Hello,

We sell flying toys to a large retail chain that reopens the price with us every year. For next season we need a small radio-controlled quadcopter with propeller guards, for beginners aged 14 and up. It is a cheap product: cost comes first, then flight time. We expect 200,000 a year.

It stands assembled in a display box 350 mm square and 140 mm high inside. Ready to fly it may weigh 140 g at most, because it will hit people. Beginners drift into walls, so the guards must keep the blades off a wall met from any side. If a blade is caught, the motors must stop by themselves.

It must take our stock flight pack: one lithium-polymer cell, 3.7 V, 500 mAh, good for 10 A, 42 x 25 x 7.5 mm, 13 g, with 35 mm leads and a polarised two-pin plug. Old packs swell by a tenth in thickness and must still go in. Changing the pack takes no tools and leaves no loose parts. We want 6 minutes of hover on a charge.

Owners tape small things underneath. It must fly with 10 g there, and leave 50 mm free under the belly when it stands on the floor.

It works with our 2.4 GHz handset, out to 40 m in the open, and must pass the radio rules for that band. The pilot must be able to tell nose from tail at dusk. Use is indoors, or outdoors on calm dry days, from 0 to 40 °C, but stock sits in damp warehouses. Owners should be able to change a broken propeller or guard with a small cross-head screwdriver.

The factory is a toy moulder with its own circuit-board line. Its presses do not fill large parts thinner than 0.9 mm. Assembly is by hand, with screwdrivers and soldering irons, and without glue.

Regards,
Purchasing

The designer's answer:

**What the pack allows**

The pack holds 0.5 Ah x 3.7 V = 1.85 Wh. Over 6 minutes that is 18.5 W for everything. At the limits of 140 g plus 10 g, each of four rotors lifts 37.5 gf (0.37 N). The ideal power is thrust x √(thrust / (2 x air density x disc area)), and a small propeller needs about twice that at its shaft, before the motor's own losses.

| Option | Worked at 150 g | Verdict |
|---|---|---|
| 55 mm propellers on the motor shafts | 4 x 3.0 W ideal, about 24 W real | more than the pack gives |
| 138 mm propellers on the motor shafts | 4.6 mN m / 0.74 mN m per A = 6.2 A a motor | small motors are rated 1.4 A |
| 138 mm propellers, geared 6 : 1 | 4 x 1.2 W ideal, about 9.5 W real | chosen |
| Guards as full rings | 268° more rim adds about 1.5 g each, 6 g in all | heavier for no gain on a flat wall, but needed at a wall's outer corner |
| Guards as arcs of 92° | a flat wall always meets a rim first | chosen against flat walls, but not enough against outer corners or fingers |
| One upper shell over the pods too | a jammed drive means opening the whole craft | loses |
| Separate cover on each pod | five screws and the propeller free one drive | chosen |

**Fitting four discs in the box**

The rotors stand 115 mm from the centre, so neighbours are 163 mm apart and their blades pass 24 mm clear. Each rim lies at 77 mm radius. Square to the nose, the craft measures 2 x (81.3 + 77.9) = 318 mm. The rims top out 120 mm above the floor.

**The drive**

A 7 x 20 mm coreless motor turns 48,000 rpm unloaded at 3.7 V, which is 0.74 mN m per ampere. Six to one, at an assumed 85%, gives 3.75 mN m per ampere at the rotor.

| Each rotor | Hover, 130 g in all | Full power |
|---|---|---|
| Speed | 4,500 rpm | 5,300 rpm |
| Thrust | 32.5 gf | 45 gf, by speed squared |
| Torque, estimated | 4 mN m | 5.5 mN m |
| Current, against 1.4 A rated | 1.1 A | 1.5 A, in bursts |
| Voltage needed, with 0.95 ohm | 3.1 V | 3.9 V |

Full thrust therefore needs a freshly charged pack.

One stage of module 0.3, with 9 and 54 teeth, carries 5.5 / 8.1 = 0.68 N at the teeth. The motor hangs shaft down, 9.5 mm inboard of the rotor. Its can stands in a turret with four slots, and its gears are closed in from below. One nylon carrier holds both motor and rotor, so a single mould sets the gear centres.

The 2 mm rotor shaft runs in two oiled bronze bushes. From the gears the lower one takes about 0.9 N on 2 x 2 mm, or 0.22 MPa at 0.55 m/s, which is light. Thrust passes from the propeller's cross screw through the shaft and its head to the gear's hub, which bears on the lower bush. An E-clip stops the shaft from dropping. Nylon grows in a damp warehouse, so the spindle has 0.5 mm of end play.

**Arms and shells**

A rotor's 0.44 N bends the arm's root by only 0.44 x 87 = 38 N mm. Flight loads don't set the wall; filling the mould does, at 0.9 mm. Screws at each arm's neck tie lower shell, upper shell and motor cover together, so the arm stays a closed tube across the joint.

**Guards under the blades**

The spokes run below the blades and turn up outside the tips, which pass them by just under 3 mm at rest. They are deeper than wide, because the blades lie above them. The propeller's blades are 2.3 mm thick at the hub, tapering to 0.8 mm, to keep the tips off the spokes in a flip. I estimate 0.7 mm left there, still to be tested.

**The pack and its door**

The tunnel is 8.8 mm high at its front end; a swollen pack is 8.25 mm. A springy tongue in the roof leaves a new pack 0.2 mm of play. Plug and socket are mated outside the tail and tucked into a pocket over the cell. The door snaps onto two lugs with its own pivots and swings 185°, so it hangs out of the pack's way and stays on the craft.

**Pieces**

| Pieces | Material | Process | What it asks of the shape |
|---|---|---|---|
| Shells, canopy, motor covers, gear covers, door | ABS | injection moulding | 0.9 mm skins, 1.2 mm for the door; slides only for the tunnel, the door's pivot holes and the loop under each gear cover |
| Legs, guards, propellers | PP, which bends in a crash | injection moulding | legs open on one side, drawn along their height |
| Lenses | tinted polystyrene | injection moulding | one shape in two colours |
| Carriers, gears, pinions | nylon (PA6) | injection moulding | teeth in wire-cut inserts |
| Rotor shafts | stainless steel 420 | headed, knurled, drilled, hardened, ground | head and shank in one |
| Control board, light strips | FR4 | etched, placed, reflowed | 0.8 mm thick |
| Aerial | copper wire | bent | 31 mm free, a quarter wave |

Bought: motors, bushes, E-clips, slide switch, connector, pack, and 48 tapping screws in seven sizes. Pod covers, legs, guards and carriers are each one shape used four times, which spares tools.

**Board and leads**

The board lies level over the tunnel. It switches each motor through its own MOSFET and reads its current in a shunt. It holds each motor to 1.6 A and stops all four when one is blocked for 0.2 s. It draws 6.6 A at most, against 9 A for the connector and 10 A for the pack. Leads are soldered from above. In each arm the motor pair and the light pair lie in separate slots beside the screw boss, so the closing shell doesn't pinch them there. Red lights mark the front arms, green the rear.

**Assembly and service**

1. Build each drive: pinion on motor, bushes and motor into carrier, gear on shaft, shaft up through the bushes, clip on.
2. Lay lenses and light strips in the lower shell, then press the drives in. Their pegs hold them when the craft is turned over.
3. Screw the board down, place the switch, solder and lay the leads.
4. Put on the upper shell with its canopy, then the motor covers. Drive the screws from below and fit the gear covers.
5. Add guards, legs, propellers, pack and door.

A propeller comes off with one screw. A guard has one screw and two push-in pegs.

**Check against the brief**

The model that follows doesn't yet have the changes to guards and blades asked for below; all of them hold up its release.

| Target | Verdict |
|---|---|
| Box 350 x 350 x 140 mm | met: 318 x 318 x 120 mm, which leaves the guards 16 mm a side to grow |
| 140 g | the budget is 105 g, but 0.9 mm walls may bring it to 120 g, and deeper spokes and full rings add to that; to be weighed |
| 10 g load | on paper 180 gf of thrust lifts 130 g; to be tested |
| 50 mm under the belly | met: 58 mm below the hinge lugs |
| 6 minutes | 0.5 Ah / 4.5 A = 6.7 minutes to empty, with the load; little margin, and less with heavier guards and blunter blades, to be tested |
| Blades kept off walls | met at a light touch of a flat wall; missed at a wall's outer corner, which needs full rings, and in harder bumps, as about 0.9 N on a rim bends a spoke into the blades. The spokes must be deeper and pass the tips with more room; how much has to be worked out for a bump at flying speed and then tested, and it adds weight |
| Motors stop when caught | provided for; to be tested |
| Swollen pack | met: 8.25 mm in 8.8 mm |
| Pack change without tools or loose parts | met: a thumb tab opens the door, which stays on its pivots; the latch's force is to be tested |
| Nose and tail at dusk | not shown yet: red in front and green behind tell them apart, if bright enough; brightness to be tested |
| 40 m, radio rules | to be tested |
| 0 to 40 °C, damp storage | to be tested; before that, the bushes' 0.05 mm press must be worked out for damp, as nylon that grows 1% opens their 4 mm seats by 0.04 mm, and the PP must be a grade that stays tough at 0 °C |
| Screwdriver repairs | met: one cross-head screw holds a propeller, and one a guard |
| Hand assembly, no glue | no glue: met, with screws, press fits, snaps and solder; but pinions, gears and bushes need a hand press besides the factory's screwdrivers and irons, which it has still to agree to |
| Cost | not costed; parts, hand assembly and moulds shared over 200,000 a year have to be worked out before release |

A finger can still reach the blades between, above or below the rims, and full rings would leave it the way in from above and below. The blades' edges must therefore be too blunt to cut, on blades no softer than now, or the tips reach the spokes in a flip; strikes at full speed have to show it, and it may cost thrust.

A wall's outer corner can still reach the blades between the rims, and so can a chair leg. The rims must therefore become full rings, for about 6 g. A slanting chair leg could still reach in below them, and the buyer must be asked whether that counts too.

I accept two more weak spots. The centre of mass lies about 3 mm behind the middle, so the rear rotors carry 3 / 81 = 4% more than the average. Thrust is only 1.4 times the loaded weight, so climbs are gentle.

design.py (build123d, millimetres) builds the pieces and their assembly, and ends with product, the parts list, where each made piece names the folder of its shop programs. Its other words: bodies: what moves as one, the first standing still; joins: how the copies of a body hold; joints: a tree, each at 0 in the pose drawn; after: joints that move first; holds_by: the pair that keeps a setting, or hand, or load; stops: copies that meet at the end of a range; couples: gears, screws, belts and cables; cables: drawn only; order: each copy with the way it comes from, and how far; show: about six seconds of the product at work; limbs: a latch, tab or flap that bends as part of its piece; yearly: how many are made in a year; spec: the ratings, loads, sizes and flows of such a product; drives: what moves each axis; tools: tool points with their payload; balances: it walks, flies, swims or balances; tolerances: datums, sizes and fits that matter, by piece. Part 1 of 2:

FILE: design.py
"""Toy quadcopter with propeller guards: four geared coreless motors in a moulded X-shaped shell."""
import math
from bisect import bisect
from functools import cache
from itertools import accumulate

from build123d import *


# The shells have the nose along +x and their seam at z = 0. Pieces of an arm have the arm along +x.
SEAM = 84  # height of the seam above the floor
HEADING = 225  # way of the nose
ARMS = (45, 135, 225, 315)  # front left, rear left, rear right, front right
BLADES = (175, -58, 10, -59)  # way of each propeller's blades
ROTOR = 115  # centre to rotor axis
WALL = 0.9
DRAFT = 0.7
LEAN_ANGLE = 2  # draft of the skin at the seam
LEAN = math.tan(math.radians(LEAN_ANGLE))

# Arm: station, half width, height above the seam, its fullness, depth below, its fullness
FLARE = 780  # station x half width, where the arms sweep into each other
WAIST = math.sqrt(FLARE)
ARM = [(10, FLARE / 10, 15, 2.3, 17.5, 2), (30, FLARE / 30, 14.3, 2.3, 17, 2), (45, FLARE / 45, 12.5, 2.3, 16, 2), (55, FLARE / 55, 11.5, 2.3, 14.3, 2),
       (68, 11.5, 10.5, 2.3, 11.5, 2.1), (80, 10, 10, 2.3, 9.2, 2.2), (90, 9.3, 9.5, 2.3, 7.8, 2.3), (96, 9.3, 9.5, 2.4, 7.5, 2.4),
       (100, 10, 9.7, 2.5, 8.1, 2.5), (105, 11.7, 10.2, 2.6, 9.2, 2.7), (110, 13.1, 10.7, 2.7, 9.8, 2.9), (ROTOR, 13.5, 10.8, 2.7, 10, 3)]
POD_TIP = 17  # rotor axis to the pod's outer end
COVER_FROM, COVER_GAP = 86, 0.2  # joint between upper shell and motor cover
CAP_FROM, CAP_Z = 100, -4.5  # joint between lower shell and gear cover
JOINT_X, JOINT_Y, EYE_D, EYE_H = 88.5, 6.1, 3.3, 2.6  # two screws tie the lower shell, the upper shell's eyes and the motor cover together
FORK_Y, FORK_SLOT, FORK_FLOOR = 5, 1, -3  # forks that keep an arm's leads clear of its boss and its seam
VENTS, VENT_SIZE, VENT_ANGLE = (60, 64.5, 69), (5.5, 1.6), 65
TURRET_X, TURRET_L, TURRET_W, TURRET_TOP = 104.9, 11.5, 10.3, 19.3
LOOP_R, LOOP_T, LOOP_W, LOOP_BAR, LOOP_RUNG, LOOP_FOOT, LOOP_MULLION = 11.2, 1.9, 17.5, 2.3, -14, -25.5, 1.6

# Cabin: station, half width, height above the seam, fullness
TAIL, NOSE_FROM, NOSE = -44, 22, 31
CABIN = [(TAIL - 2, 13.6, 8, 3), (-41, 17, 12, 3), (-35, 20.5, 15.5, 3.4), (-27, 23, 19, 4), (-14, 22.5, 22, 3.2), (0, 21.5, 23.5, 2.7), (12, 20.5, 24, 2.6), (NOSE_FROM, 20.5, 24, 2.6)]
CHIN = [(16, 20.5, 15.3, 2.2), (NOSE_FROM, 20.5, 15.5, 2.2)]
BLISTER_AT, BLISTER_R, BLISTER_L = (0, 18.5, 9.3), 11, 46
CANOPY = [(50.3, 0), (48.3, 6), (43, 10.3), (35, 13), (25, 14), (15, 13.3), (5, 12), (-5, 12), (-16, 14), (-27, 18)]  # its left edge
CANOPY_NOTCH, CANOPY_GAP, CANOPY_FOOT = -22.5, 0.2, 13
CANOPY_BOSSES, CANOPY_BOSS_D, CANOPY_BOSS_Z = (34, -9), 3, 18.2  # along the middle

# Leg: height above the floor, inner edge, outer edge, half width
LEG = [(0, 72.9, 85.5, 9.3), (2, 72.7, 85.2, 9), (4.5, 72.4, 82.6, 6.4), (8, 71.8, 80.3, 4.6), (15, 70, 78.2, 4.2), (31, 64, 72.3, 4.4),
       (43, 57, 67.2, 4.9), (52, 49, 62.8, 5.5), (58, 42.5, 59.3, 6), (64, 37, 55.5, 6.4)]
LEG_TOP, LEG_PLATE = LEG[-1][0] - SEAM, 1.8
LEG_WALL = [(0, 0.8), (12, 0.8), (35, 1.1), (64, 1.5)]  # height, wall

# Guard, about the rotor axis: its rods lie on a dish (radius, height above the seam)
DISH = [(0, 13.3), (14, 13.3), (26, 13.3), (50, 14.6), (61, 16.2), (68, 18.3), (72.5, 21.4), (74.5, 26.5), (76, 34.3)]
SPOKE_RADII = (27, 35, 43, 50, 56, 61.5, 66.5, 70.6, 73.5, 75, DISH[-1][0])
RIM_R, RIM_Z = DISH[-1][0] + 1, DISH[-1][1]
RIM_ANGLE, SPOKE_ANGLE, BRACE_R = 46, 33, 50
SPOKE, MIDDLE_ROOT, SIDE_ROOT = (1.7, 2.2), (3, 5), (2.1, 3.6)  # width and depth of a spoke at the rim, and at its root
GUARD_SEAT, GUARD_PEG, GUARD_PEG_D, GUARD_EYE_D = 11.6, (-1.5, 7.4), 2, 5.2

# Blade: radius, leading edge, trailing edge, drop of the leading edge below the hub's top, pitch angle
HUB_Z, HUB_H, HUB_D = 12, 14, 8.4
BLADE = [(2, 2, -2.6, 1.3, 21), (6, 2.4, -5.4, 1.1, 20), (10, 2.8, -8.7, 0.9, 20), (14.5, 3.1, -12.3, 0.7, 21), (20, 3.3, -14, 0.6, 22), (28, 3.4, -13.2, 0.5, 22), (39, 3.4, -11.4, 0.4, 20),
         (51, 3.2, -9.2, 0.4, 18), (61, 3, -7.3, 0.4, 16), (66.5, 2.5, -5.9, 0.5, 15), (69, 1, -3.8, 0.8, 15)]
BLADE_EDGE = 0.6
BLADE_THICK = [(2, 2.4), (10, 1.9), (20, 1.35), (39, 0.95), (61, 0.8)]  # radius, thickness at mid-chord: a stout root keeps the tip off the guard in a flip
PROP_SCREW_Z, PROP_SCREW_SEAT = 9, 2.9

# Drive: one spur stage, 6 : 1, with the motor hanging shaft down
MODULE, PINION_TEETH, GEAR_TEETH, BACKLASH = 0.3, 9, 54, 0.025
PINION_TIP, GEAR_TIP = 1.68, 8.32  # radii
CENTRES = MODULE * (PINION_TEETH + GEAR_TEETH) / 2 + 0.05
MOTOR_D, MOTOR_L, MOTOR_SHAFT, MOTOR_OUT, MOTOR_Z = 7, 20, 1, 4, -3.7  # standard 720 coreless motor
PINION_Z, PINION_H = MOTOR_Z - MOTOR_OUT, 2.9  # pressed on until the shaft's end meets the flat anvil; its gate's scar clears the motor's nose
GEAR_Z, GEAR_H, GEAR_HUB = -7.3, 2, 2.6  # its hub and the clip leave the spindle 0.5 of end play, for nylon that swells
SHAFT_D, KNURL_D, HEAD_D, HEAD_H, CROSS_HOLE = 1.97, 2.05, 3.4, 0.7, 1.25
SHAFT_L = HUB_Z + HUB_H - 0.2 - GEAR_Z
BUSH_BORE, BUSH_D, BUSH_L, BUSH_Z = 2, 4, 2, (-4.3, 9.6)
CLIP_GROOVE, CLIP_D, CLIP_T, CLIP_Z = 1.5, 4, 0.4, BUSH_Z[1] + BUSH_L + 0.1  # E-clip DIN 6799 1.5: it keeps the spindle in, and seats the hub
GROOVE_Z, GROOVE_W = CLIP_Z - 0.05 - GEAR_Z, CLIP_T + 0.1  # on the shaft
FLAT, FLAT_FROM = 0.7, 6.5  # axis to the flat that clocks the hub, and where it starts above the hub's foot
TUBE_D, SLEEVE_D, SLEEVE_TOP, WHEEL_R, WHEEL_T = 5.6, 8.8, 6.8, 10.7, 1  # carrier
CARRIER_PEGS, CARRIER_PEG_D, PEG_CRUSH = [(0, WHEEL_R), (0, -WHEEL_R)], 1.4, 0.09
MOTOR_GRIP, SLEEVE_SLIT = 0.12, 0.8  # how far the sleeve's two fingers are bent by the can
PRESS, PLAY, LEAD_IN = 0.05, 0.2, 0.3  # interference of a pressed seat, play of a loose peg in its hole, and the chamfer on both

# Tapping screws (diameter, length) and their places
BODY_SCREW, ARM_SCREW, POD_SCREW, JOINT_SCREW, COVER_SCREW, CANOPY_SCREW, PROP_SCREW = (1.7, 6), (1.7, 8), (1.4, 6), (1.4, 7), (1.4, 10), (1.4, 4), (1.2, 6.5)
POD_SCREW_X, COVER_SCREWS = 11.5, [(-10, 7.1), (-10, -7.1)]  # from the rotor axis
POD_SCREWS = [(POD_SCREW_X, 0), *COVER_SCREWS]
JOINT_SCREWS = [(JOINT_X, JOINT_Y), (JOINT_X, -JOINT_Y)]
LEG_SCREWS, LEG_PEG, LEG_PEG_D, SIDE_SCREW = (40, 51), 47, 2.4, 28.5  # the peg is off the middle, so a leg fits one way round only
SHELL_SCREWS = [(0, SIDE_SCREW), (0, -SIDE_SCREW)]
SCREW_FLOOR, BODY_WELL, POD_WELL, BODY_BOSS = 1, 3.6, 3, 3.5  # under the heads, the wells that they lie in, and the bosses
GUARD_SCREW_Z = GUARD_SEAT + 2

# Lights
LENS_X, LENS_L, LENS_W, LENS_SEAT, LENS_WALL = 81, 25, 6.4, -4.5, 0.9
LENS_DEPTH, LENS_SLOPE = 8.2, 0.13
STRIP_SCREW, STRIP_PEG, STRIP_PEG_D = -16, 15, 1.4  # from the lens's middle
STRIP_W, STRIP_T, STRIP_PADS = 6, 0.8, [(-10.4, 0), (-8, 0)]
ARM_SCREW_X, STRIP_TOP = LENS_X + STRIP_SCREW, LENS_SEAT + LENS_WALL + STRIP_T  # one screw joins the shells there, through lens and strip
KEEPER_X, KEEPER_D = 93.8, 2.4  # a post of the motor cover holds their far end down

# Control board, and the pads that leads are soldered to (plus, minus)
BOARD, BOARD_T, BOARD_Z, BOARD_PITCH, BOARD_HOLE = (35, 40), 0.8, -5, 29, 2
CORNERS = [(1, 1), (-1, 1), (-1, -1), (1, -1)]  # in the order of the arms
BOARD_SCREWS = [(x * BOARD_PITCH / 2, y * BOARD_PITCH / 2) for x, y in CORNERS]
MOTOR_PADS = [[(9.8 * x, 17.9 * y), (7 * x, 17.9 * y)] for x, y in CORNERS]
LIGHT_PADS = [[(15.6 * x, 10.2 * y), (15.6 * x, 7.8 * y)] for x, y in CORNERS]
SUPPLY_PADS, SWITCH_PADS, AERIAL_PAD = [(-15.2, 0), (-11.2, 0)], [(-10.8, 5), (-10.8, -5)], (15.6, 0)
AERIAL_D, AERIAL_RISE, AERIAL_L, AERIAL_BEND, LEAD_HOLE = 0.6, 8, 25, 2, 0.7  # 31 free, a quarter wave at 2.4 GHz

# Battery tunnel, door and switch
BATTERY = (42, 25, 7.5)  # standard 752540 cell with its protection board
BAY_HALF, BAY_FLOOR, BAY_CEILING, BAY_TAPER = 13.5, -21.1, -11.4, 0.01  # sizes at its mouth; its front is 8.8 high, for a swollen cell
BAY_FRONT, BELLY_FRONT = 0.4, 8.5  # the door leaves a cell 43 of length
TONGUE, TONGUE_W = (-17, -3), 10  # a tongue in the roof leaves a new cell 0.2 of play, and gives way to a swollen one
POCKET_FRONT, POCKET_H, POCKET_RAMP = -21, 6.1, 1.5  # room over the cell for a finger, and for the connector and its slack
POCKET_TOP = BAY_CEILING + POCKET_H
HINGE_Z, HINGE_OFF, HINGE_R, KNUCKLE_R, LUG_Y = -23.9, 2.1, 1.9, 1.6, (10.7, 13.1)  # two lugs under the belly
STUB_D, STUB_L, EAR_T, EAR_L, EAR_SLIT, EAR_BEND = 1.8, 0.9, 1.1, 11.5, 1.2, 4.5  # the door's pivots, on ears that spring over the lugs
KEEL = (-6, 6)  # under the belly, level with the hinge lugs: it takes the gate
HINGE_X = TAIL - HINGE_Z * LEAN + HINGE_OFF
DOOR_T, DOOR_FACE, DOOR_HALF, DOOR_OPEN = 1.2, -HINGE_OFF - 0.05, BAY_HALF + WALL, 185  # open, it hangs below the battery's way out
PAD_W, PAD_H, PAD_T, PAD_Z = 22, 6.4, 0.9, 6.7  # on the door: it bears on the cell's whole end
LATCH_ROOT, LATCH_Y, LATCH_W, LATCH_T, LATCH_H, LATCH_SLIT, LATCH_BEND = -9.5, 8.5, 3, 3.8, 2.7, 1.1, 3.2
LINTEL, LINTEL_CHAMFER, LATCH_GAP, LATCH_BITE, LATCH_RAMP = 1.2, 0.4, 0.2, 0.7, 22
LATCH_TOP = POCKET_TOP - HINGE_Z - LATCH_GAP
LEAD_D, LEAD_Y, LEAD_WINDOW, LEAD_GRIP, LEAD_SLOT = 1.6, -8.5, (-39, -30), (-29, -25), 1.4  # supply leads of 22 AWG, and their way into the pocket
SWITCH_L, SWITCH_W, SWITCH_H, SWITCH_LEVER, SWITCH_TRAVEL = 8.6, 4.4, 4.5, (2, 1.5, 4), 2
SWITCH_X, SWITCH_Z = TAIL + WALL + SWITCH_H + 0.2, -1.3
PLUG_X, PLUG_SIZE, PLUG_GRIP, PLUG_NOSE, PLUG_PITCH = -25.5, (6.6, 8, 4), 6, 4.5, 2.5


# ---- Shapes that several pieces share


def between(rows, x):
    """The row at x, on curves that pass through the given rows and never overshoot them."""
    x = min(max(x, rows[0][0]), rows[-1][0])
    k = min(bisect([r[0] for r in rows], x), len(rows) - 1) - 1
    rate = lambda i, c: (rows[i + 1][c] - rows[i][c]) / (rows[i + 1][0] - rows[i][0])

    def slope(i, c):
        p, q = rate(max(i - 1, 0), c), rate(min(i, len(rows) - 2), c)
        return 2 * p * q / (p + q) if p * q > 0 else 0

    h = rows[k + 1][0] - rows[k][0]
    t = (x - rows[k][0]) / h
    return [(1 + 2 * t) * (1 - t) ** 2 * rows[k][c] + t * (1 - t) ** 2 * h * slope(k, c) + t * t * (3 - 2 * t) * rows[k + 1][c] + t * t * (t - 1) * h * slope(k + 1, c)
            for c in range(1, len(rows[0]))]


def steps(a, b, count):
    return [a + (b - a) * k / count for k in range(count + 1)]


def polar(r, angle):
    return r * math.cos(math.radians(angle)), r * math.sin(math.radians(angle))


def crown(form, ridge, rim, wall, side):
    """One section of a skin, from its ridge down to its rim at the seam. form(x, y) gives the share of the half width, the height and the fullness."""
    def level(x, y, z):
        share, high, n = form(x, y)
        return abs(share) ** n + abs(z / high) ** n

    fine = []
    for t in steps(0, 1, 60):
        x, y = (a + (b - a) * (1 - (1 - t) ** 3) for a, b in zip(ridge, rim))
        share, high, n = form(x, y)
        fine.append((x, y, high * max(1 - share ** n, 0) ** (1 / n) * (t < 1)))
    run = [0, *accumulate(math.dist(a, b) for a, b in zip(fine, fine[1:]))]
    points = []
    for s in steps(0, run[-1], 7):
        i = min(bisect(run, s), 60) - 1
        x, y, z = (a + (b - a) * (s - run[i]) / (run[i + 1] - run[i]) for a, b in zip(fine[i], fine[i + 1]))
        e = 1e-3
        out = Vector(level(x + e, y, z) - level(x - e, y, z), level(x, y + e, z) - level(x, y - e, z), level(x, y, z + e) - level(x, y, z - e)).normalized()
        p = Vector(x, y, z) - out * wall - Vector(out.X, out.Y) * LEAN * z
        points.append(Vector(p.X, p.Y, side * p.Z))
    across = (Vector(rim) - Vector(ridge)).normalized()
    return points, [across * run[-1] / 7, (across * LEAN - Vector(0, 0, side)) * run[-1] / 7]


def skin_faces(sections, tip, wall):
    """The skin on the +y side through the sections, and the dome that closes it over the length tip."""
    last, _ = sections[-1]
    x, half = last[0].X, last[-1].Y
    last[:] = [Vector(x, p.Y, p.Z) for p in last]
    curves = [Edge.make_spline(points, ways, parameters=list(range(8)), scale=False) for points, ways in sections]
    stretch = (tip - wall) / half
    dome = Face.revolve(curves[-1], -90, Axis((x, 0, 0), (0, 0, 1)))
    return [Shell.make_loft([Wire([c]) for c in curves]).face(), dome.transform_geometry(Matrix([[stretch, 0, 0, x * (1 - stretch)], [0, 1, 0, 0], [0, 0, 1, 0]]))]


def closed(faces):
    """The solid between a skin and the plane of the seam."""
    rim = [e for f in faces for e in f.edges() if abs((e @ 0.3).Z) + abs((e @ 0.7).Z) < 1e-4]
    return Solid(Shell([*faces, Face(Wire.combine(rim, 1e-4)[0])])).fix()


def arm_half(x):
    return between([(r[0], r[0] * r[1]) for r in ARM], x)[0] / x


@cache
def frame_skin(side, wall=0.0):
    """Four arms with their pods, above (1) or below (-1) the seam; with a wall, the room inside. One arm lies along +x."""
    def form(x, y):
        row = between(ARM, math.hypot(x, y))
        return (y * x / FLARE if x < WAIST else y / arm_half(x), *(row[1:3] if side > 0 else row[3:5]))

    stations = [*steps(WAIST, 88, 14)[:-1], *steps(88, ROTOR, 9)]
    sections = [crown(form, (x - WAIST * max(1 - (x - WAIST) / 50, 0) ** 3, 0), (x, arm_half(x)), wall, side) for x in stations]
    half = skin_faces(sections, POD_TIP, wall)
    arm = half + [f.mirror(Plane.XZ) for f in half]
    return closed([f.rotate(Axis.Z, a) for f in arm for a in (0, 90, 180, 270)])


@cache
def cabin_skin(side, wall=0.0):
    """The cabin with its nose above the seam (1), or the chin below it (-1)."""
    rows = CABIN if side > 0 else CHIN

    def form(x, y):
        half, high, n = between(rows, x)
        return y / half, high, n

    sections = [crown(form, (x, 0), (x, between(rows, x)[0]), wall, side) for x in steps(rows[0][0] - 4, NOSE_FROM, 18 if side > 0 else 4)]
    half = skin_faces(sections, NOSE, wall)
    back = [e for e in half[0].edges() if (e @ 0.5).X < rows[0][0] - 3.9][0]
    foot = max(back.vertices(), key=lambda v: v.Y).center()
    end = Face(Wire([back, back.mirror(Plane.XZ), Edge.make_line(foot, (foot.X, -foot.Y, 0))]))
    return closed([*half, *(f.mirror(Plane.XZ) for f in half), end])


def behind_tail(wall):
    """All that lies behind the tail's face, which leans in above and below the seam."""
    x = TAIL + wall
    with BuildPart() as cut:
        with BuildSketch(Plane.XZ):
            Polygon((x, 0), (x + 30 * LEAN, 30), (x - 20, 30), (x - 20, -30), (x + 30 * LEAN, -30), align=None)
        extrude(amount=25, both=True)
    return cut.part


def blisters(wall):
    with BuildPart() as blister:
        with BuildSketch():
            Ellipse(BLISTER_L / 2 - wall, BLISTER_R - wall)
            split(bisect_by=Plane.XZ, keep=Keep.BOTTOM)
        revolve(axis=Axis.X, revolution_arc=220)
    x, y, z = BLISTER_AT
    return [Pos(x, s * y, z) * Rot(-20, 0, 0) * blister.part for s in (1, -1)]


def oval(x, y, z, a, b):
    return Wire.make_ellipse(a, b, Plane((x, y, z), x_dir=(-1, 0, 0), z_dir=(0, 0, 1)))


def turret(wall):
    """The hood over a motor."""
    edge = 2.4 - wall
    with BuildPart() as hood:
        with BuildSketch(Plane.XY.offset(5)):
            with Locations((TURRET_X, 0)):
                SlotOverall(TURRET_L - 2 * wall, TURRET_W - 2 * wall)
        extrude(amount=TURRET_TOP - 5 - wall, taper=1)
        fillet(hood.edges().group_by(Axis.Z)[-1], edge)
    return hood.part


def leg_section(z, inner, outer, half, wall):
    """The leg is the outer part of a stack of ellipses."""
    back = 0.6 * (outer - inner)
    return oval(inner - back, 0, z, outer - inner + back - wall[0], half * 1.08 - wall[1])


@cache
def leg_skin(share=0.0):
    """The leg's outside, less a share of its wall."""
    sections = []
    for z in [-1] * (share > 0) + [0, 1.5, 3, 4.5, 6.2, 8, 11, 15, *steps(21, LEG[-1][0] + (share > 0), 7)]:
        row, lower, upper, wall = between(LEG, z), between(LEG, z - 1), between(LEG, z + 1), share * between(LEG_WALL, z)[0]
        sections.append(leg_section(z - SEAM, *row, [wall * math.hypot(1, (upper[c] - lower[c]) / 2) for c in (1, 2)]))
    return Solid.make_loft(sections)


def inside_leg(shift=0.0, reach=15):
    """All that lies inboard of the leg's open side."""
    edge = [(between(LEG, z)[0] + shift, z - SEAM) for z in (-3, 3, *steps(9, LEG[-1][0], 8))]
    with BuildPart() as cut:
        with BuildSketch(Plane.XZ):
            with BuildLine():
                Spline(*edge)
                Polyline(edge[-1], (edge[-1][0] - 0.1, LEG_TOP + 3), (-15, LEG_TOP + 3), (-15, edge[0][1]), edge[0])
            make_face()
        extrude(amount=reach, both=True)
    return cut.part


def post(x, y, root, tip, d, draft=DRAFT):
    """A boss, peg or core pin: d across at its tip, and drafted toward its root."""
    at = Plane((x, y, tip), x_dir=(0.8, 0.6, 0), z_dir=(0, 0, math.copysign(1, root - tip)))
    high = abs(root - tip)
    return Solid.make_cone(d / 2, d / 2 + high * math.tan(math.radians(draft)), high, at) if draft else Solid.make_cylinder(d / 2, high, at)


def peg(x, y, root, tip, d):
    """A straight peg with a lead-in at its tip."""
    pin = post(x, y, root, tip, d, 0)
    return pin.chamfer(LEAD_IN, None, [min(pin.edges(), key=lambda e: abs(e.center().Z - tip))])


def mouth(x, y, z, inward, d):
    """The lead-in of a hole that starts at z and runs up (1) or down (-1)."""
    return post(x, y, z - inward * 0.01, z + inward * LEAD_IN, d, 40)


def hexahedron(first, second):
    return Solid.make_loft([Wire.make_polygon(first), Wire.make_polygon(second)], ruled=True)


def rib(a, b, root, tip, thick=WALL, draft=DRAFT):
    """A rib from a to b in plan: thick at its tip, and drafted toward its root."""
    a, b = Vector(a), Vector(b)
    u = (b - a).normalized()
    v = Vector(-u.Y, u.X)
    ends = [(tip, 0), (root, abs(root - tip) * math.tan(math.radians(draft)))]
    return hexahedron(*[[p + u * g * i + v * (thick / 2 + g) * j + Vector(0, 0, z) for p, i, j in ((a, -1, -1), (b, 1, -1), (b, 1, 1), (a, -1, 1))] for z, g in ends])


def on_arms(shapes):
    return [s.rotate(Axis.Z, a) for a in ARMS for s in shapes]


def pilot(screw):
    return round(0.78 * screw[0] * 20) / 20


def side_cut(points, reach=20):
    """A side view, drawn across an arm."""
    return Solid.extrude(Face(Wire.make_polygon([(x, -reach, z) for x, z in points])), (0, 2 * reach, 0))


def cover_zone(gap=0.0, lean=-0.3):
    """What the motor cover takes of the upper skin. Both ends are drafted, so either piece lifts off alone."""
    return side_cut([(COVER_FROM + gap, -1), (140, -1), (140, 25), (COVER_FROM + gap + lean, 25)])


def cap_zone(gap=0.0):
    """What the gear cover takes of the lower skin."""
    return side_cut([(CAP_FROM + gap, CAP_Z), (140, CAP_Z), (140, -30), (CAP_FROM + gap - 6, -30)])


def bay_at(x, grow=0.0):
    """Half width, floor and ceiling of the battery tunnel, which tapers for its slide."""
    less = (x - TAIL) * BAY_TAPER - grow
    return BAY_HALF - less, BAY_FLOOR + less, BAY_CEILING - less


def bay_prism(back, front, grow, lean):
    """A body round the tunnel, up to the seam; its sides and front lean out by lean on their way up."""
    def end(x, skew):
        half, floor, _ = bay_at(x, grow)
        far = x - skew * floor
        wide = bay_at(far, grow)[0] - lean * floor
        return [(x, -half, floor), (x, half, floor), (far, wide, 0), (far, -wide, 0)]
    return hexahedron(end(back, 0), end(front + grow, lean))


def under_roof(back, wall):
    """All that lies under the tunnel's roof, which steps up over the pocket; a ramp leads the cell under the step."""
    step, front = POCKET_FRONT + wall, BAY_FRONT + 3
    line = [(front, 0), (step + POCKET_RAMP, 0), (step, POCKET_RAMP), (step - 0.1, POCKET_H), (back, POCKET_H)]
    return side_cut([(back, -30), (front, -30), *[(x, bay_at(x, wall)[2] + rise) for x, rise in line]])


def tunnel(back=TAIL - 2):
    body = bay_prism(back, BAY_FRONT, 0, 0)
    return body.fillet(0.6, [e for e in body.edges() if e.length > 40 and e.center().Z < -19]) & under_roof(back - 1, 0)


def belly(wall):
    body = bay_prism(TAIL - 3, BELLY_FRONT, WALL - wall, 0.02)
    return body.fillet(1.5 - wall, [e for e in body.edges() if e.center().Z < -19 and e.center().X > TAIL]) - behind_tail(wall)


def leg_pad(wall):
    """The seat of a leg, which carries its shape on into the arm."""
    _, inner, outer, half = LEG[-1]
    pad = Solid.make_loft([leg_section(LEG_TOP + wall, inner, outer, half, (wall * 0.6, wall)), leg_section(-9, inner, outer + 6, half + 1, (wall * 1.1, wall))], ruled=True)
    return pad - side_cut([(inner - 0.5 + wall, LEG_TOP - 1), (inner - 6.5 + wall, -8), (-20, -8), (-20, LEG_TOP - 1)])


@cache
def upper_skin(wall=0.0):
    with BuildPart() as skin:
        add(frame_skin(1, wall).rotate(Axis.Z, ARMS[0]))
        add(cabin_skin(1, wall) - behind_tail(wall))
        add(blisters(wall))
    return skin.part


@cache
def lower_skin(wall=0.0):
    with BuildPart() as skin:
        add(frame_skin(-1, wall).rotate(Axis.Z, ARMS[0]))
        add([cabin_skin(-1, wall), belly(wall), *on_arms([leg_pad(wall)])])
    return skin.part


@cache
def pod_skin(wall=0.0):
    """The top of one pod with its turret; a room runs on past the joint."""
    with BuildPart() as skin:
        add(frame_skin(1, wall) & cover_zone(COVER_GAP - 2 * wall, 0.3))
        add(turret(wall))
    return skin.part


# ---- Shells


def arm_vents():
    slots = []
    for x in VENTS:
        for s in (1, -1):
            with BuildPart() as slot:
                with BuildSketch(Plane.XY.offset(13)):
                    with Locations((x, s * 0.58 * arm_half(x))):
                        SlotOverall(*VENT_SIZE, rotation=s * VENT_ANGLE)
                extrude(amount=-10, taper=1)
            slots.append(slot.part)
    return on_arms(slots)


def canopy_wells():
    return [post(x, 0, 26, CANOPY_BOSS_Z, CANOPY_BOSS_D + PLAY) for x in CANOPY_BOSSES]


def joint_eyes():
    """Two eyes that reach under the motor cover."""
    with BuildPart() as eyes:
        with BuildSketch():
            with Locations(*JOINT_SCREWS):
                Circle(EYE_D / 2)
                Rectangle(JOINT_X - COVER_FROM + 1, EYE_D, align=(Align.MAX, Align.CENTER))
                Circle(JOINT_SCREW[0] / 2 + 0.1, mode=Mode.SUBTRACT)
        extrude(amount=EYE_H)
    return eyes.part


@cache
def make_upper_shell():
    bosses = [post(x, y, 22, 0, BODY_BOSS) for x, y in SHELL_SCREWS] + [post(x, 0, 25, CANOPY_BOSS_Z - SCREW_FLOOR, CANOPY_BOSS_D + PLAY + 2 * WALL) for x in CANOPY_BOSSES]
    roots = [shape for _, y in JOINT_SCREWS for shape in (rib((COVER_FROM, 0.7 * y), (COVER_FROM, 2 * y), 14, 0, 2.4), rib((COVER_FROM - 5, y), (COVER_FROM, y), 14, 0))]
    ribs = on_arms([rib((LEG_SCREWS[1], -18), (LEG_SCREWS[1], 18), 14, 8.5), *roots])
    ribs.append(rib((TAIL, 0), (SWITCH_X - 1, 0), 16, SWITCH_Z + SWITCH_W / 2))  # keeps the switch down
    with BuildPart() as shell:
        add(upper_skin())
        add(upper_skin(WALL).cut(*bosses, *ribs), mode=Mode.SUBTRACT)
        add(on_arms([cover_zone()]), mode=Mode.SUBTRACT)
        add(on_arms([post(ARM_SCREW_X, 0, 10.1, STRIP_TOP, BODY_BOSS), joint_eyes()]))
        add(arm_vents(), mode=Mode.SUBTRACT)
        add([post(x, y, -1, 7, pilot(BODY_SCREW) - 0.15) for x, y in SHELL_SCREWS], mode=Mode.SUBTRACT)
        add(on_arms([post(ARM_SCREW_X, 0, STRIP_TOP - 1, 4, pilot(ARM_SCREW) - 0.15)]), mode=Mode.SUBTRACT)
        add([*canopy_wells(), *[post(x, 0, 20, 15, CANOPY_SCREW[0] + 0.2, 0) for x in CANOPY_BOSSES]], mode=Mode.SUBTRACT)
    return shell.part


def gussets():
    """Ribs along the lower shell's wall; their tabs stand above the seam and locate the upper shell."""
    ribs, tabs = [], []
    for x in (45, 62, 78, 96.5):
        for s in (1, -1):
            rim = Vector(x, s * arm_half(x))
            inward = Vector(arm_half(x + 0.5) - arm_half(x - 0.5), -s).normalized()
            ribs.append(rib(rim + inward * 0.3, rim + inward * 2.8, -15, 0))
            tabs.append(rib(rim + inward * (WALL + 0.3), rim + inward * 2.7, 0, 1.5, WALL - 0.06))
    return on_arms(ribs), on_arms(tabs)


def lead_forks():
    """A rib across the arm at its screw, with a slot each side for a pair of leads."""
    reach, edge = FORK_Y + FORK_SLOT / 2 + 1, STRIP_W / 2 + 0.4
    slots = [rib((ARM_SCREW_X - 1, s * FORK_Y), (ARM_SCREW_X + 1, s * FORK_Y), 1, FORK_FLOOR, FORK_SLOT) for s in (1, -1)]
    return rib((ARM_SCREW_X, -reach), (ARM_SCREW_X, reach), -14, 0).cut(*slots, rib((ARM_SCREW_X - 1, 0), (ARM_SCREW_X + 1, 0), 1, LENS_SEAT, 2 * edge))


def lens_outline(z, grow):
    return oval(LENS_X, 0, z, LENS_L / 2 + grow, LENS_W / 2 + grow)


def lower_openings():
    """What is sunk into the lower shell from below: screw wells, lens windows, the legs' holes and the pods' open bottoms."""
    arm = [post(ROTOR + POD_SCREW_X, 0, CAP_Z - 1, -SCREW_FLOOR, POD_WELL, 0), *[post(x, y, -10, -SCREW_FLOOR, POD_WELL) for x, y in JOINT_SCREWS]]
    arm += [Solid.make_loft([lens_outline(-14, 0.12), lens_outline(LENS_SEAT, 0)], ruled=True), cap_zone()]
    arm += [post(x, 0, LEG_TOP - 1, LEG_TOP + 4.9, pilot(BODY_SCREW) - 0.1) for x in LEG_SCREWS]
    arm += [post(LEG_PEG, 0, LEG_TOP - 1, LEG_TOP + 2.5, LEG_PEG_D + PLAY, 0), post(ARM_SCREW_X, 0, -14, LENS_SEAT - SCREW_FLOOR, BODY_WELL)]
    return on_arms(arm) + [post(x, y, LEG_TOP - 1, -SCREW_FLOOR, BODY_WELL) for x, y in SHELL_SCREWS]


def roof_windows():
    """In the tunnel's roof: for the supply leads, the door's barb, and cooling."""
    catch, top, low = TAIL - POCKET_TOP * LEAN + LINTEL, POCKET_TOP + 2, POCKET_TOP - 1
    return [rib(*[(x, LEAD_Y) for x in LEAD_WINDOW], top, low, 2 * LEAD_D + 1.5, 0), rib((catch, LATCH_Y), (catch + 4, LATCH_Y), top, low, LATCH_W + 1.4, 0),
            rib((TONGUE[0], 0), (BAY_FRONT + 0.05, 0), BAY_CEILING + 2, BAY_CEILING - 1, 19, 0)]


def tongue(thick=WALL, end=TONGUE[1]):
    """It slopes down from the roof to the top of a new cell, and ends in a flat land."""
    root, knee = TONGUE[0] - 0.5, TONGUE[1] - 3
    under = [(root, bay_at(root)[2]), (knee, bay_at(knee)[1] + BATTERY[2] + 0.2), (end, bay_at(knee)[1] + BATTERY[2] + 0.2 - BAY_TAPER * (end - knee))]
    return side_cut([*under, *[(x, z + thick) for x, z in under[::-1]]], TONGUE_W / 2)


def lintel_chamfer(back=TAIL - 2):
    """It leads the door's barb under the lintel."""
    x, z = TAIL - POCKET_TOP * LEAN, POCKET_TOP + LINTEL_CHAMFER
    return Pos(0, LATCH_Y) * side_cut([(back, z), (x, z), (x + 3 * LINTEL_CHAMFER, z - 2 * LINTEL_CHAMFER), (back, z - 2 * LINTEL_CHAMFER)], LATCH_W / 2 + 0.7)


def floor_vents():
    return [rib((-30, y), (-4, y), -23, -20, 1.8, 0) for y in (-8.5, -4.5, 4.5, 8.5)]


def hinge_holes(reach):
    return [Solid.make_cylinder((STUB_D + PLAY) / 2, reach - LUG_Y[0], Plane((HINGE_X, s * LUG_Y[0], HINGE_Z), z_dir=(0, s, 0))) for s in (1, -1)]


def hinge_lugs():
    top = BAY_FLOOR - WALL / 2 - HINGE_Z
    with BuildPart() as lugs:
        with BuildSketch(Plane.XZ.offset(LUG_Y[0]), Plane.XZ.offset(-LUG_Y[1])):
            with Locations((HINGE_X, HINGE_Z)):
                Circle(HINGE_R)
                Polygon((-HINGE_R, 0), (HINGE_R, 0), (HINGE_R + 2, top), (-HINGE_R, top), align=None)
        extrude(amount=LUG_Y[1] - LUG_Y[0])
    return lugs.part


def peg_socket():
    """A six-sided hole for a carrier's round peg: its flats are crushed, so it grips without splitting the boss."""
    with BuildPart() as socket:
        with BuildSketch():
            RegularPolygon((CARRIER_PEG_D - PEG_CRUSH) / 2, 6, major_radius=False)
        extrude(amount=-3)
        add(mouth(0, 0, 0, -1, CARRIER_PEG_D - 0.2))
    return socket.part


@cache
def make_lower_shell():
    wall_ribs, tabs = gussets()
    arm = [*[post(x, 0, LEG_TOP - 1, LEG_TOP + 5.9, BODY_BOSS) for x in LEG_SCREWS], rib((LEG_SCREWS[1], -18), (LEG_SCREWS[1], 18), -21, -12.5),
           post(ARM_SCREW_X, 0, -14, LENS_SEAT, BODY_WELL + 2 * WALL + 0.1), post(LENS_X + STRIP_PEG, 0, -9, LENS_SEAT, 2.8), lead_forks()]
    for joint, (x, y) in zip(JOINT_SCREWS, COVER_SCREWS):  # a stringer runs from screw to screw, past the end of the floor
        arm += [post(*joint, -10, 0, POD_WELL + 2 * WALL), rib((JOINT_X, 0.8 * joint[1]), (ROTOR + x, 0.85 * y), -10, 0, 1.1)]
    for x, y in POD_SCREWS:
        arm += [post(ROTOR + x, y, CAP_Z - 1, 0, (POD_SCREW[0] + 0.2 if y else POD_WELL) + 2 * WALL), rib((ROTOR + x, y), (ROTOR + x + (-2 if y else 6), y * 1.8), CAP_Z - 1, 0)]
    arm += [rib((ROTOR, y - math.copysign(1.6, y)), (ROTOR, y * 1.3), CAP_Z - 1, 0, 3.2) for _, y in CARRIER_PEGS]
    seat, roof = SWITCH_Z - SWITCH_W / 2, POCKET_TOP + 0.4
    cradle = [rib((SWITCH_X + 0.6, -SWITCH_L / 2), (SWITCH_X + 0.6, SWITCH_L / 2), roof, SWITCH_Z - 0.9)]
    for s in (1, -1):
        cradle += [rib((TAIL, s * (SWITCH_L / 2 + 0.6)), (SWITCH_X + 1.1, s * (SWITCH_L / 2 + 0.6)), roof, 0), rib((TAIL, s * 2), (SWITCH_X + 0.6, s * 2), roof, seat)]
        cradle.append(rib(*[(x, LEAD_Y + s * (LEAD_SLOT / 2 + 0.55)) for x in LEAD_GRIP], roof, 0, 1.1))  # squeezes the supply leads, and takes the pull on their socket
    centre = [bay_prism(TAIL - 1, BAY_FRONT, WALL + 0.15, -0.011) & under_roof(TAIL - 2, WALL + 0.05), *[post(x, y, -20, BOARD_Z, BODY_BOSS) for x, y in BOARD_SCREWS], *[post(x, y, -21, 0, BODY_WELL + 2 * WALL) for x, y in SHELL_SCREWS]]
    centre += [rib((0, s * BAY_HALF), (0, s * SIDE_SCREW), -20, -11.5) for s in (1, -1)]
    with BuildPart() as shell:
        add(lower_skin())
        add(lower_skin(WALL).cut(*on_arms(arm), *wall_ribs, *centre, *cradle), mode=Mode.SUBTRACT)
        add([*tabs, hinge_lugs(), rib((KEEL[0], 0), (KEEL[1], 0), BAY_FLOOR, HINGE_Z - HINGE_R, 1.6, 3), *on_arms([peg(LENS_X + STRIP_PEG, 0, LENS_SEAT, LENS_SEAT + 2.4, STRIP_PEG_D)])])
        add([post(x, y, 0, 1, BODY_WELL + 2 * WALL, 0) - post(x, y, 1, 0, BODY_BOSS + PLAY, 0) for x, y in SHELL_SCREWS])  # collars round the upper shell's bosses
        add([*lower_openings(), tunnel(), lintel_chamfer(), *roof_windows(), *floor_vents()], mode=Mode.SUBTRACT)
        add(tongue())
        holes = [post(ROTOR + x, y, 1, CAP_Z - 1, POD_SCREW[0] + 0.2) for x, y in POD_SCREWS] + [post(x, y, 1, -2, JOINT_SCREW[0] + 0.2, 0) for x, y in JOINT_SCREWS]
        holes += [Pos(ROTOR + x, y) * peg_socket() for x, y in CARRIER_PEGS]
        holes = on_arms([*holes, post(ARM_SCREW_X, 0, 0, LENS_SEAT - 2, ARM_SCREW[0] + 0.2, 0)])
        holes += [post(x, y, 0.5, -2, BODY_SCREW[0] + 0.2, 0) for x, y in SHELL_SCREWS] + [post(x, y, 0, BOARD_Z - 5.7, pilot(BODY_SCREW) - 0.1) for x, y in BOARD_SCREWS]
        add([*holes, *hinge_holes(LUG_Y[1] + 1), rib((TAIL - 1, 0), (TAIL + WALL + 0.3, 0), 1, 2 * SWITCH_Z, SWITCH_LEVER[0] + SWITCH_TRAVEL + 1, 0)], mode=Mode.SUBTRACT)
    return shell.part


@cache
def make_canopy():
    bosses = [post(x, 0, 26, CANOPY_BOSS_Z, CANOPY_BOSS_D) for x in CANOPY_BOSSES]
    with BuildPart() as canopy:
        with BuildSketch(Plane.XY.offset(CANOPY_FOOT)):
            with BuildLine():
                Spline(*[(x, -y) for x, y in CANOPY[:0:-1]], *CANOPY)
                ThreePointArc(CANOPY[-1], (CANOPY_NOTCH, 0), (CANOPY[-1][0], -CANOPY[-1][1]))
            make_face()
            fillet(vertices().group_by(Axis.X)[0], 0.7)
        extrude(amount=15)
        add(cabin_skin(1, -CANOPY_GAP - WALL), mode=Mode.INTERSECT)
        add(cabin_skin(1, -CANOPY_GAP).cut(*bosses), mode=Mode.SUBTRACT)
        add([post(x, 0, 17, CANOPY_BOSS_Z + CANOPY_SCREW[1], pilot(CANOPY_SCREW), 0) for x in CANOPY_BOSSES], mode=Mode.SUBTRACT)
    return canopy.part


def turret_slots():
    return [rib((TURRET_X + x, s * 3.3), (TURRET_X + x, s * 7), TURRET_TOP + 1, 12, 1.1) for x in (-1.3, 1.3) for s in (1, -1)]


@cache
def make_motor_cover():
    sockets = [(ROTOR + GUARD_PEG[0], s * GUARD_PEG[1]) for s in (1, -1)]
    guard_x = ROTOR + POD_SCREW_X
    bosses = [post(ROTOR + x, y, 11, WHEEL_T, 3) for x, y in POD_SCREWS] + [post(x, y, 11, 7, GUARD_PEG_D + 2 * WALL) for x, y in sockets]
    bosses += [shape for x, y in JOINT_SCREWS for shape in (post(x, y, 11, EYE_H, 3), rib((x, y), (x, 2 * y), 11, EYE_H), rib((x, y), (x + 5, y), 11, EYE_H))]
    bosses.append(rib((ROTOR - CENTRES + 2, 0), (ROTOR - CENTRES + 5, 0), TURRET_TOP, MOTOR_Z + MOTOR_L + 0.3))  # keeps the motor down
    with BuildPart() as cover:
        add(pod_skin())
        add([post(guard_x, 0, 6, GUARD_SEAT, 4.6, 2), *[post(x, y, 7.5, GUARD_SEAT, GUARD_PEG_D + 2 * WALL + 0.1, 2) for x, y in sockets]])
        add(pod_skin(WALL).cut(*bosses), mode=Mode.SUBTRACT)
        add(post(KEEPER_X, 0, 9, STRIP_TOP, KEEPER_D))
        add([*turret_slots(), post(ROTOR, 0, 12, 9, TUBE_D + 0.3, 0)], mode=Mode.SUBTRACT)
        add([post(x, y, 12, 6, GUARD_PEG_D - PRESS, 0) + mouth(x, y, GUARD_SEAT, -1, GUARD_PEG_D - PRESS) for x, y in sockets], mode=Mode.SUBTRACT)
        add([post(x, y, 0, JOINT_SCREW[1] - SCREW_FLOOR + 0.2, pilot(JOINT_SCREW), 0) for x, y in JOINT_SCREWS], mode=Mode.SUBTRACT)
        add([post(guard_x, 0, 12, 6.8, pilot(POD_SCREW), 0), *[post(ROTOR + x, y, 0, 5.7, pilot(POD_SCREW), 0) for x, y in POD_SCREWS]], mode=Mode.SUBTRACT)
    return cover.part


def loop_windows(reach=20):
    """The three windows of the loop under a pod, drafted for their slide."""
    wide = LOOP_W - 2 * LOOP_BAR
    with BuildPart() as windows:
        with BuildSketch(Plane.YZ.offset(ROTOR + 5)):
            for top, bottom, corner in ((-9.8, LOOP_RUNG + LOOP_BAR / 2, 0.8), (LOOP_RUNG - LOOP_BAR / 2, LOOP_FOOT + LOOP_BAR, 2.4)):
                with Locations((0, (top + bottom) / 2)):
                    RectangleRounded(wide - 0.4, top - bottom - 0.1, corner)
            with Locations((0, LOOP_RUNG)):
                Rectangle(LOOP_MULLION + 0.2, 6, align=(Align.CENTER, Align.MIN), mode=Mode.SUBTRACT)
        extrude(amount=reach, taper=-DRAFT)
    return windows.part


def loop_cone(side):
    """The loop's outer (1) or inner (-1) face."""
    r, more = LOOP_R + side * LOOP_T / 2, side * 22 * math.tan(math.radians(1))
    return Solid.make_cone(r, r + more, 22, Plane((ROTOR, 0, LOOP_FOOT - 0.5), x_dir=(-1, 0, 0), z_dir=(0, 0, 1)))


def cover_wells():
    return [post(ROTOR + x, y, -12, CAP_Z - SCREW_FLOOR, POD_WELL) for x, y in COVER_SCREWS]


@cache
def make_gear_cover():
    with BuildPart() as loop:
        with BuildSketch(Plane.YZ.offset(ROTOR)):
            Polygon((-LOOP_W / 2 + 0.4, LOOP_FOOT), (LOOP_W / 2 - 0.4, LOOP_FOOT), (LOOP_W / 2, -6), (-LOOP_W / 2, -6), align=None)
            fillet(vertices().group_by(Axis.Y)[0], 4.5)
        extrude(amount=POD_TIP)
        add(loop_cone(1) - loop_cone(-1), mode=Mode.INTERSECT)
        add(loop_windows(), mode=Mode.SUBTRACT)
    bosses = [post(ROTOR + x, y, -11, CAP_Z, POD_WELL + (2 * WALL + 0.1 if y else 0.3), 1) for x, y in POD_SCREWS]
    with BuildPart() as cover:
        add(frame_skin(-1) & cap_zone(COVER_GAP))
        add(loop.part)
        add(frame_skin(-1, WALL).cut(*bosses), mode=Mode.SUBTRACT)
        add(post(ROTOR + POD_SCREW_X, 0, CAP_Z, CAP_Z + 2.1, POD_WELL - PLAY, 0))  # locates in the well of the pod's outer screw
        add([post(ROTOR + POD_SCREW_X, 0, 0, -6.2, 0.9), *cover_wells(), *[post(ROTOR + x, y, 0, -7, COVER_SCREW[0] + 0.2, 0) for x, y in COVER_SCREWS]], mode=Mode.SUBTRACT)
        with Locations((ROTOR, 0, -9.5), (ROTOR - CENTRES, 0, -9.5)):
            Cylinder(1, 4, mode=Mode.SUBTRACT)  # for a drop of oil on shaft and pinion
    return cover.part


def lens_bowl(wall):
    """A round bowl, stretched to the oval of the window; its keel slopes with the arm's underside."""
    with BuildPart() as bowl:
        with BuildSketch(Plane.XZ):
            with BuildLine():
                Polyline((0.25, -1), (0, -1), (0, 0.6), (1.012, 0.6), (0.975, -0.4))
                Bezier((0.975, -0.4), (0.962, -0.75), (0.65, -1), (0.25, -1))
            make_face()
        revolve(axis=Axis.Z)
    a, b, c = LENS_L / 2 - 0.08 - 1.7 * wall, LENS_W / 2 - 0.08 - wall, LENS_DEPTH - 1.15 * wall
    oval_bowl = bowl.part.transform_geometry(Matrix([[a, 0, 0, LENS_X], [0, b, 0, 0], [a * LENS_SLOPE, 0, c, LENS_SEAT]]))
    return oval_bowl.split(Plane.XY.offset(LENS_SEAT + (1.2 if wall else 0.3)), Keep.BOTTOM)


def strip_outline():
    with BuildSketch() as outline:
        with Locations(((STRIP_SCREW + STRIP_PEG) / 2, 0)):
            RectangleRounded(STRIP_PEG - STRIP_SCREW + 5, STRIP_W, 2)
        with Locations((STRIP_SCREW, 0)):
            Circle(BOARD_HOLE / 2, mode=Mode.SUBTRACT)
        with Locations((STRIP_PEG, 0)):
            Circle((STRIP_PEG_D + PLAY) / 2, mode=Mode.SUBTRACT)
    return outline.sketch


@cache
def make_lens():
    with BuildPart() as lens:
        with BuildSketch(Plane((LENS_X, 0, LENS_SEAT))):  # flange
            add(strip_outline())
            Ellipse(LENS_L / 2 + 0.8, LENS_W / 2 + 0.8)
        extrude(amount=LENS_WALL)
        add(lens_bowl(0))
        add(lens_bowl(LENS_WALL), mode=Mode.SUBTRACT)
    return lens.part


def door_fin(profile, y, thick, parting):
    """A side view, drawn across the door: thick at the parting, and drafted away from it."""
    less = 10 * math.tan(math.radians(DRAFT))
    with BuildPart() as fin:
        with BuildSketch(Plane.XZ.offset(-y)):
            add(profile)
        extrude(amount=thick, both=True)
        with BuildSketch():
            with Locations((parting, y)):
                Polygon(*[(s * x, s * (cut - thick / 2)) for s in (1, -1) for x, cut in ((-10, less), (0, 0), (10, less))], align=None)
        extrude(amount=30, both=True, mode=Mode.INTERSECT)
    return fin.part


@cache
def make_door():
    """About its pivots; +x points into the tunnel."""
    face, back, outer, ear, cheek = DOOR_FACE, DOOR_FACE - DOOR_T, DOOR_FACE - LATCH_T, LUG_Y[1] + PLAY, LUG_Y[0] - PLAY
    slit, tip, tab = LATCH_TOP - LATCH_H, LATCH_Y + LATCH_W / 2 + 0.2, outer - 1.5
    catch, crest = LINTEL + 0.15 - HINGE_OFF, LATCH_TOP + LATCH_GAP + LATCH_BITE
    nose = (catch + 4.8, crest - 4.5 * math.tan(math.radians(LATCH_RAMP)))
    with BuildSketch() as barb:  # with its thumb tab
        Polygon((tab, slit + 0.15), (face, slit), (nose[0] + 0.8, slit + 0.15), (nose[0] + 0.8, nose[1] - 0.6), nose, (catch + 0.3, crest), (catch, crest), (catch, LATCH_TOP + 0.03), (tab, LATCH_TOP - 0.05), align=None)
    with BuildSketch() as knuckle:
        Circle(KNUCKLE_R)
        Rectangle(-face, 2 * KNUCKLE_R, align=(Align.MAX, Align.CENTER))
    with BuildSketch() as spring:
        add(knuckle.sketch)
        Polygon((face, -KNUCKLE_R), (face, EAR_L + 0.5), (outer, EAR_L + 0.5), (outer, EAR_L - 2), (back, -1), align=None)
    with BuildPart() as door:
        with BuildSketch(Plane.YZ.offset(face)):  # plate; its toe meets the belly when it is open
            with Locations((0, KNUCKLE_R)):
                Rectangle(2 * (ear - EAR_SLIT), EAR_L, align=(Align.CENTER, Align.MIN))
            Rectangle(2 * cheek, 2 * KNUCKLE_R)
        extrude(amount=-DOOR_T)
        with BuildSketch(Plane.YZ.offset(face)):  # a stout rail carries the ears and the latch's spring arm, and stops that from being bent too far
            with Locations((0, (EAR_L + LATCH_TOP) / 2)):
                Rectangle(2 * DOOR_HALF + 0.1, LATCH_TOP - EAR_L)
            fillet(vertices().group_by(Axis.Y)[-1], 1)
            Polygon((LATCH_ROOT, slit - LATCH_SLIT), (tip + LATCH_SLIT, slit - LATCH_SLIT), (tip + LATCH_SLIT, LATCH_TOP), (tip, LATCH_TOP), (tip, slit), (LATCH_ROOT, slit), align=None, mode=Mode.SUBTRACT)
        extrude(amount=-LATCH_T, taper=DRAFT)
        with BuildSketch(Plane.YZ.offset(face)):  # pad
            with Locations((0, PAD_Z)):
                RectangleRounded(PAD_W, PAD_H, 1.5)
        extrude(amount=PAD_T, taper=30)
        add(door_fin(barb.sketch, LATCH_Y, LATCH_W, face))
        for s in (1, -1):  # each lug lies between a springy ear and a stiff cheek
            add([door_fin(spring.sketch, s * (ear + EAR_T / 2), EAR_T, 0), door_fin(knuckle.sketch, s * (cheek - EAR_T / 2), EAR_T, face)])
        with BuildSketch(Plane.XZ.offset(LUG_Y[1] - STUB_L), Plane.XZ.offset(-ear - 0.1)):  # pivots
            Circle(STUB_D / 2)
        extrude(amount=PLAY + STUB_L + 0.1)
        with BuildSketch():  # their lead-ins
            for s in (1, -1):
                Polygon(*[(-0.3, s * (LUG_Y[1] - STUB_L)), (STUB_D / 2, s * (LUG_Y[1] - STUB_L)), (STUB_D / 2, s * LUG_Y[1])][::s], align=None)
        extrude(amount=STUB_D / 2, both=True, mode=Mode.SUBTRACT)
    return door.part


# ---- Legs, guards and propellers


@cache
def make_leg():
    with BuildPart() as leg:
        add(leg_skin())
        add(leg_skin(1).split(Plane.XY.offset(LEG_TOP - LEG_PLATE), Keep.BOTTOM), mode=Mode.SUBTRACT)
        add(inside_leg(), mode=Mode.SUBTRACT)
        with BuildSketch(Plane.XY.offset(LEG_TOP)):
            with Locations((LEG_PEG, 0)):
                Circle(LEG_PEG_D / 2)
        extrude(amount=1.6, taper=3)
        add([post(x, 0, LEG_TOP - 2, LEG_TOP + 1, BODY_SCREW[0] + 0.2, 0) for x in LEG_SCREWS], mode=Mode.SUBTRACT)
    return leg.part

def rod(points, sizes):
    """A rod of oval section (width, depth) through the points."""
    path = Edge.make_spline(points, parameters=[0, *accumulate(math.dist(a, b) for a, b in zip(points, points[1:]))])
    sections = []
    for p, (wide, deep) in zip(points, sizes):
        way = path.tangent_at(Vector(p))
        down = way.cross(way.cross(Vector(0, 0, 1))).normalized()
        sections.append(Wire.make_ellipse(deep / 2, wide / 2, Plane(p, x_dir=down, z_dir=way)))
    return Solid.make_loft(sections)


def hoop(radius, z, angle, sizes):
    turns = steps(-angle, angle, len(sizes) - 1)
    return Solid.make_loft([Wire.make_ellipse(deep / 2, wide / 2, Plane((*polar(radius, t), z), x_dir=(0, 0, 1), z_dir=(*polar(1, t + 90), 0))) for t, (wide, deep) in zip(turns, sizes)])


@cache
def make_guard():
    root_z, eye = DISH[0][1], POD_SCREW_X
    out = lambda angle: [(*polar(r, angle), between(DISH, r)[0]) for r in SPOKE_RADII]
    share = lambda p: min((RIM_R - math.hypot(*p[:2])) / (RIM_R - SPOKE_RADII[0] + 8), 1) ** 1.5
    taper = lambda points, root: [[a + (b - a) * share(p) for a, b in zip(SPOKE, root)] for p in points]
    with BuildPart() as guard:
        add(hoop(RIM_R, RIM_Z, RIM_ANGLE, [(1.8, 2.1 + 1.9 * math.cos(t)) for t in steps(-1.5, 1.5, 10)]))
        middle = [(eye + 1, 0, root_z), (19, 0, root_z), *out(0)]
        add(rod(middle, [(MIDDLE_ROOT[0], 3.2), *taper(middle[1:], MIDDLE_ROOT)]))
        for s in (1, -1):
            side = [(GUARD_PEG[0], s * GUARD_PEG[1], root_z), (7, s * 9, root_z), (15, s * 11.3, root_z), *out(s * SPOKE_ANGLE)]
            add(rod(side, [(SIDE_ROOT[0], 3), *taper(side[1:], SIDE_ROOT)]))
        add(hoop(BRACE_R, between(DISH, BRACE_R)[0], SPOKE_ANGLE, [(1.6, 1.7)] * 7))
        for x, y, d in ((eye, 0, GUARD_EYE_D), (*GUARD_PEG, 3.8), (GUARD_PEG[0], -GUARD_PEG[1], 3.8)):
            add([post(x, y, root_z, z, d, 2) for z in (GUARD_SEAT, 2 * root_z - GUARD_SEAT)])
        add(post(eye, 0, GUARD_SEAT - 2, GUARD_SEAT, GUARD_EYE_D + PLAY, 30), mode=Mode.SUBTRACT)  # the spoke's root clears the boss that the eye sits on
        add([peg(GUARD_PEG[0], s * GUARD_PEG[1], GUARD_SEAT, GUARD_SEAT - 4, GUARD_PEG_D) for s in (1, -1)])  # a push fit
        add([post(eye, 0, 16, GUARD_SCREW_Z, POD_WELL, 0), post(eye, 0, 16, 11, POD_SCREW[0] + 0.2, 0)], mode=Mode.SUBTRACT)
    return guard.part


def blade_line(row, lift=0.0):
    """Three points of a blade's cambered section: leading edge, middle, trailing edge."""
    r, lead, trail, drop, pitch = row
    fall = (lead - trail) * math.tan(math.radians(pitch))
    z, swell = HUB_H - drop, between(BLADE_THICK, r)[0] / BLADE_EDGE
    return [Vector(r, lead, z + lift), Vector(r, (lead + trail) / 2, z - fall / 2 + 0.04 * (lead - trail) + swell * lift), Vector(r, trail, z - fall + lift)]


def prop_screw_holes(reach=HUB_D):
    """Across the hub: the well and clearance hole on the -y side, and the pilot on the +y side."""
    bore = lambda d, y, way: Solid.make_cylinder(d / 2, reach, Plane((0, y, PROP_SCREW_Z), z_dir=(0, way, 0)))
    return bore(2.6, -PROP_SCREW_SEAT, -1) + bore(PROP_SCREW[0] + 0.1, 0, -1), bore(pilot(PROP_SCREW), 0, 1)


@cache
def make_propeller_a():
    """Turns anticlockwise, seen from above."""
    sections = []
    for row in BLADE:
        back, face = blade_line(row, BLADE_EDGE / 2), blade_line(row, -BLADE_EDGE / 2)
        sections.append(Wire([Edge.make_three_point_arc(*back), Edge.make_line(back[2], face[2]), Edge.make_three_point_arc(*face[::-1]), Edge.make_line(face[0], back[0])]))
    blade, r, bore, seat = Solid.make_loft(sections), HUB_D / 2, BUSH_BORE / 2, CLIP_Z + CLIP_T - HUB_Z
    with BuildPart() as prop:
        with BuildSketch(Plane.YZ):
            Polygon((bore + 0.08, seat + LEAD_IN), (bore + 0.08 + LEAD_IN, seat), (1.9, seat), (2.05, 6.5), (3.1, 6.5), (3.2, 0), (r - 0.22, 0), (r, HUB_H - 2), (r - 0.05, HUB_H - 0.9), (r - 0.9, HUB_H),
                    (bore + 0.05, HUB_H), (bore, HUB_H - 3), (bore, HUB_H - 7), align=None)
        revolve(axis=Axis.Z)
        with BuildSketch(Plane.YZ):  # the bore's flat, with its lead-in
            Polygon((-bore - 0.2, FLAT_FROM + 0.1), (-FLAT - 0.03, FLAT_FROM + 1), (-FLAT - 0.03, HUB_H), (-bore - 0.2, HUB_H), align=None)
        extrude(amount=bore, both=True)
        add([blade, blade.rotate(Axis.Z, 180)])
        add(prop_screw_holes(), mode=Mode.SUBTRACT)
    return prop.part


@cache
def make_propeller_b():
    """Turns clockwise, seen from above."""
    with BuildPart() as prop:
        add(make_propeller_a())
        mirror(about=Plane.XZ, mode=Mode.REPLACE)
    return prop.part


# ---- Drive


def motor_room():
    """The sleeve's bore, between four ribs that leave the can a cooling gap. The two inboard ones lie on fingers, and press it against the others."""
    with BuildPart() as room:
        add(post(-CENTRES, 0, SLEEVE_TOP, MOTOR_Z, MOTOR_D + 0.3))
        with Locations((-CENTRES, 0, MOTOR_Z)):
            with PolarLocations((MOTOR_D - PRESS) / 2, 4, 45):
                Box(1, 1, SLEEVE_TOP - MOTOR_Z - 0.8, align=(Align.MIN, Align.CENTER, Align.MIN), mode=Mode.SUBTRACT)
        ramp = side_cut([(MOTOR_D / 2 - MOTOR_GRIP, MOTOR_Z), (4, MOTOR_Z), (4, -0.5), (MOTOR_D / 2, -0.5)], 0.5)
        add([Pos(-CENTRES, 0) * Rot(0, 0, a) * ramp for a in (135, 225)], mode=Mode.SUBTRACT)
    return room.part


def sleeve_slits():
    return [Pos(-CENTRES, 0) * rib(polar(1.5, a), polar(4.8, a), MOTOR_Z - 2, 0, SLEEVE_SLIT) for a in (90, 180, 270)]


@cache
def make_carrier():
    low, high, mid = BUSH_Z[0] + 0.1, BUSH_Z[1] + BUSH_L - 0.1, WHEEL_T / 2
    with BuildPart() as carrier:
        with BuildSketch():
            Circle(WHEEL_R + 0.65)
            Circle(WHEEL_R - 0.65, mode=Mode.SUBTRACT)
            Rectangle(1.6, 2 * WHEEL_R)
            Rectangle(2 * WHEEL_R, 1.6)
            with Locations(*POD_SCREWS):
                Circle(1.9)
            with Locations((COVER_SCREWS[0][0], 0)):
                Rectangle(2.6, 2 * COVER_SCREWS[0][1])
            with Locations(*CARRIER_PEGS):
                Circle(1.1)
            with Locations(*POD_SCREWS):
                Circle(POD_SCREW[0] / 2 + 0.1, mode=Mode.SUBTRACT)
        extrude(amount=WHEEL_T)
        add([post(0, 0, mid, high, TUBE_D), post(0, 0, mid, low, TUBE_D + 0.1), post(-CENTRES, 0, mid, SLEEVE_TOP, SLEEVE_D), post(-CENTRES, 0, mid, MOTOR_Z - 0.7, SLEEVE_D)])
        add([rib((-2.2, 0), (-5.5, 0), mid, z) for z in (SLEEVE_TOP - 0.5, low + 0.3)] + [rib(polar(2.2, a), polar(6, a), mid, 3.5, 0.7) for a in (0, 90, 270)])
        add([peg(x, y, 0, -2.6, CARRIER_PEG_D) for x, y in CARRIER_PEGS])  # pressed in, so that the drive stays when the shell is turned over
        add([motor_room(), *sleeve_slits(), post(-CENTRES, 0, MOTOR_Z + 1, -6, 4.4, 0), post(0, 0, BUSH_Z[1], mid, 3.1), post(0, 0, BUSH_Z[0] + BUSH_L, mid, 3.1)], mode=Mode.SUBTRACT)
        add([post(0, 0, z, z + BUSH_L, BUSH_D - PRESS, 0) for z in BUSH_Z], mode=Mode.SUBTRACT)
        add([mouth(0, 0, low, 1, BUSH_D - PRESS), mouth(0, 0, high, -1, BUSH_D - PRESS)], mode=Mode.SUBTRACT)
    return carrier.part
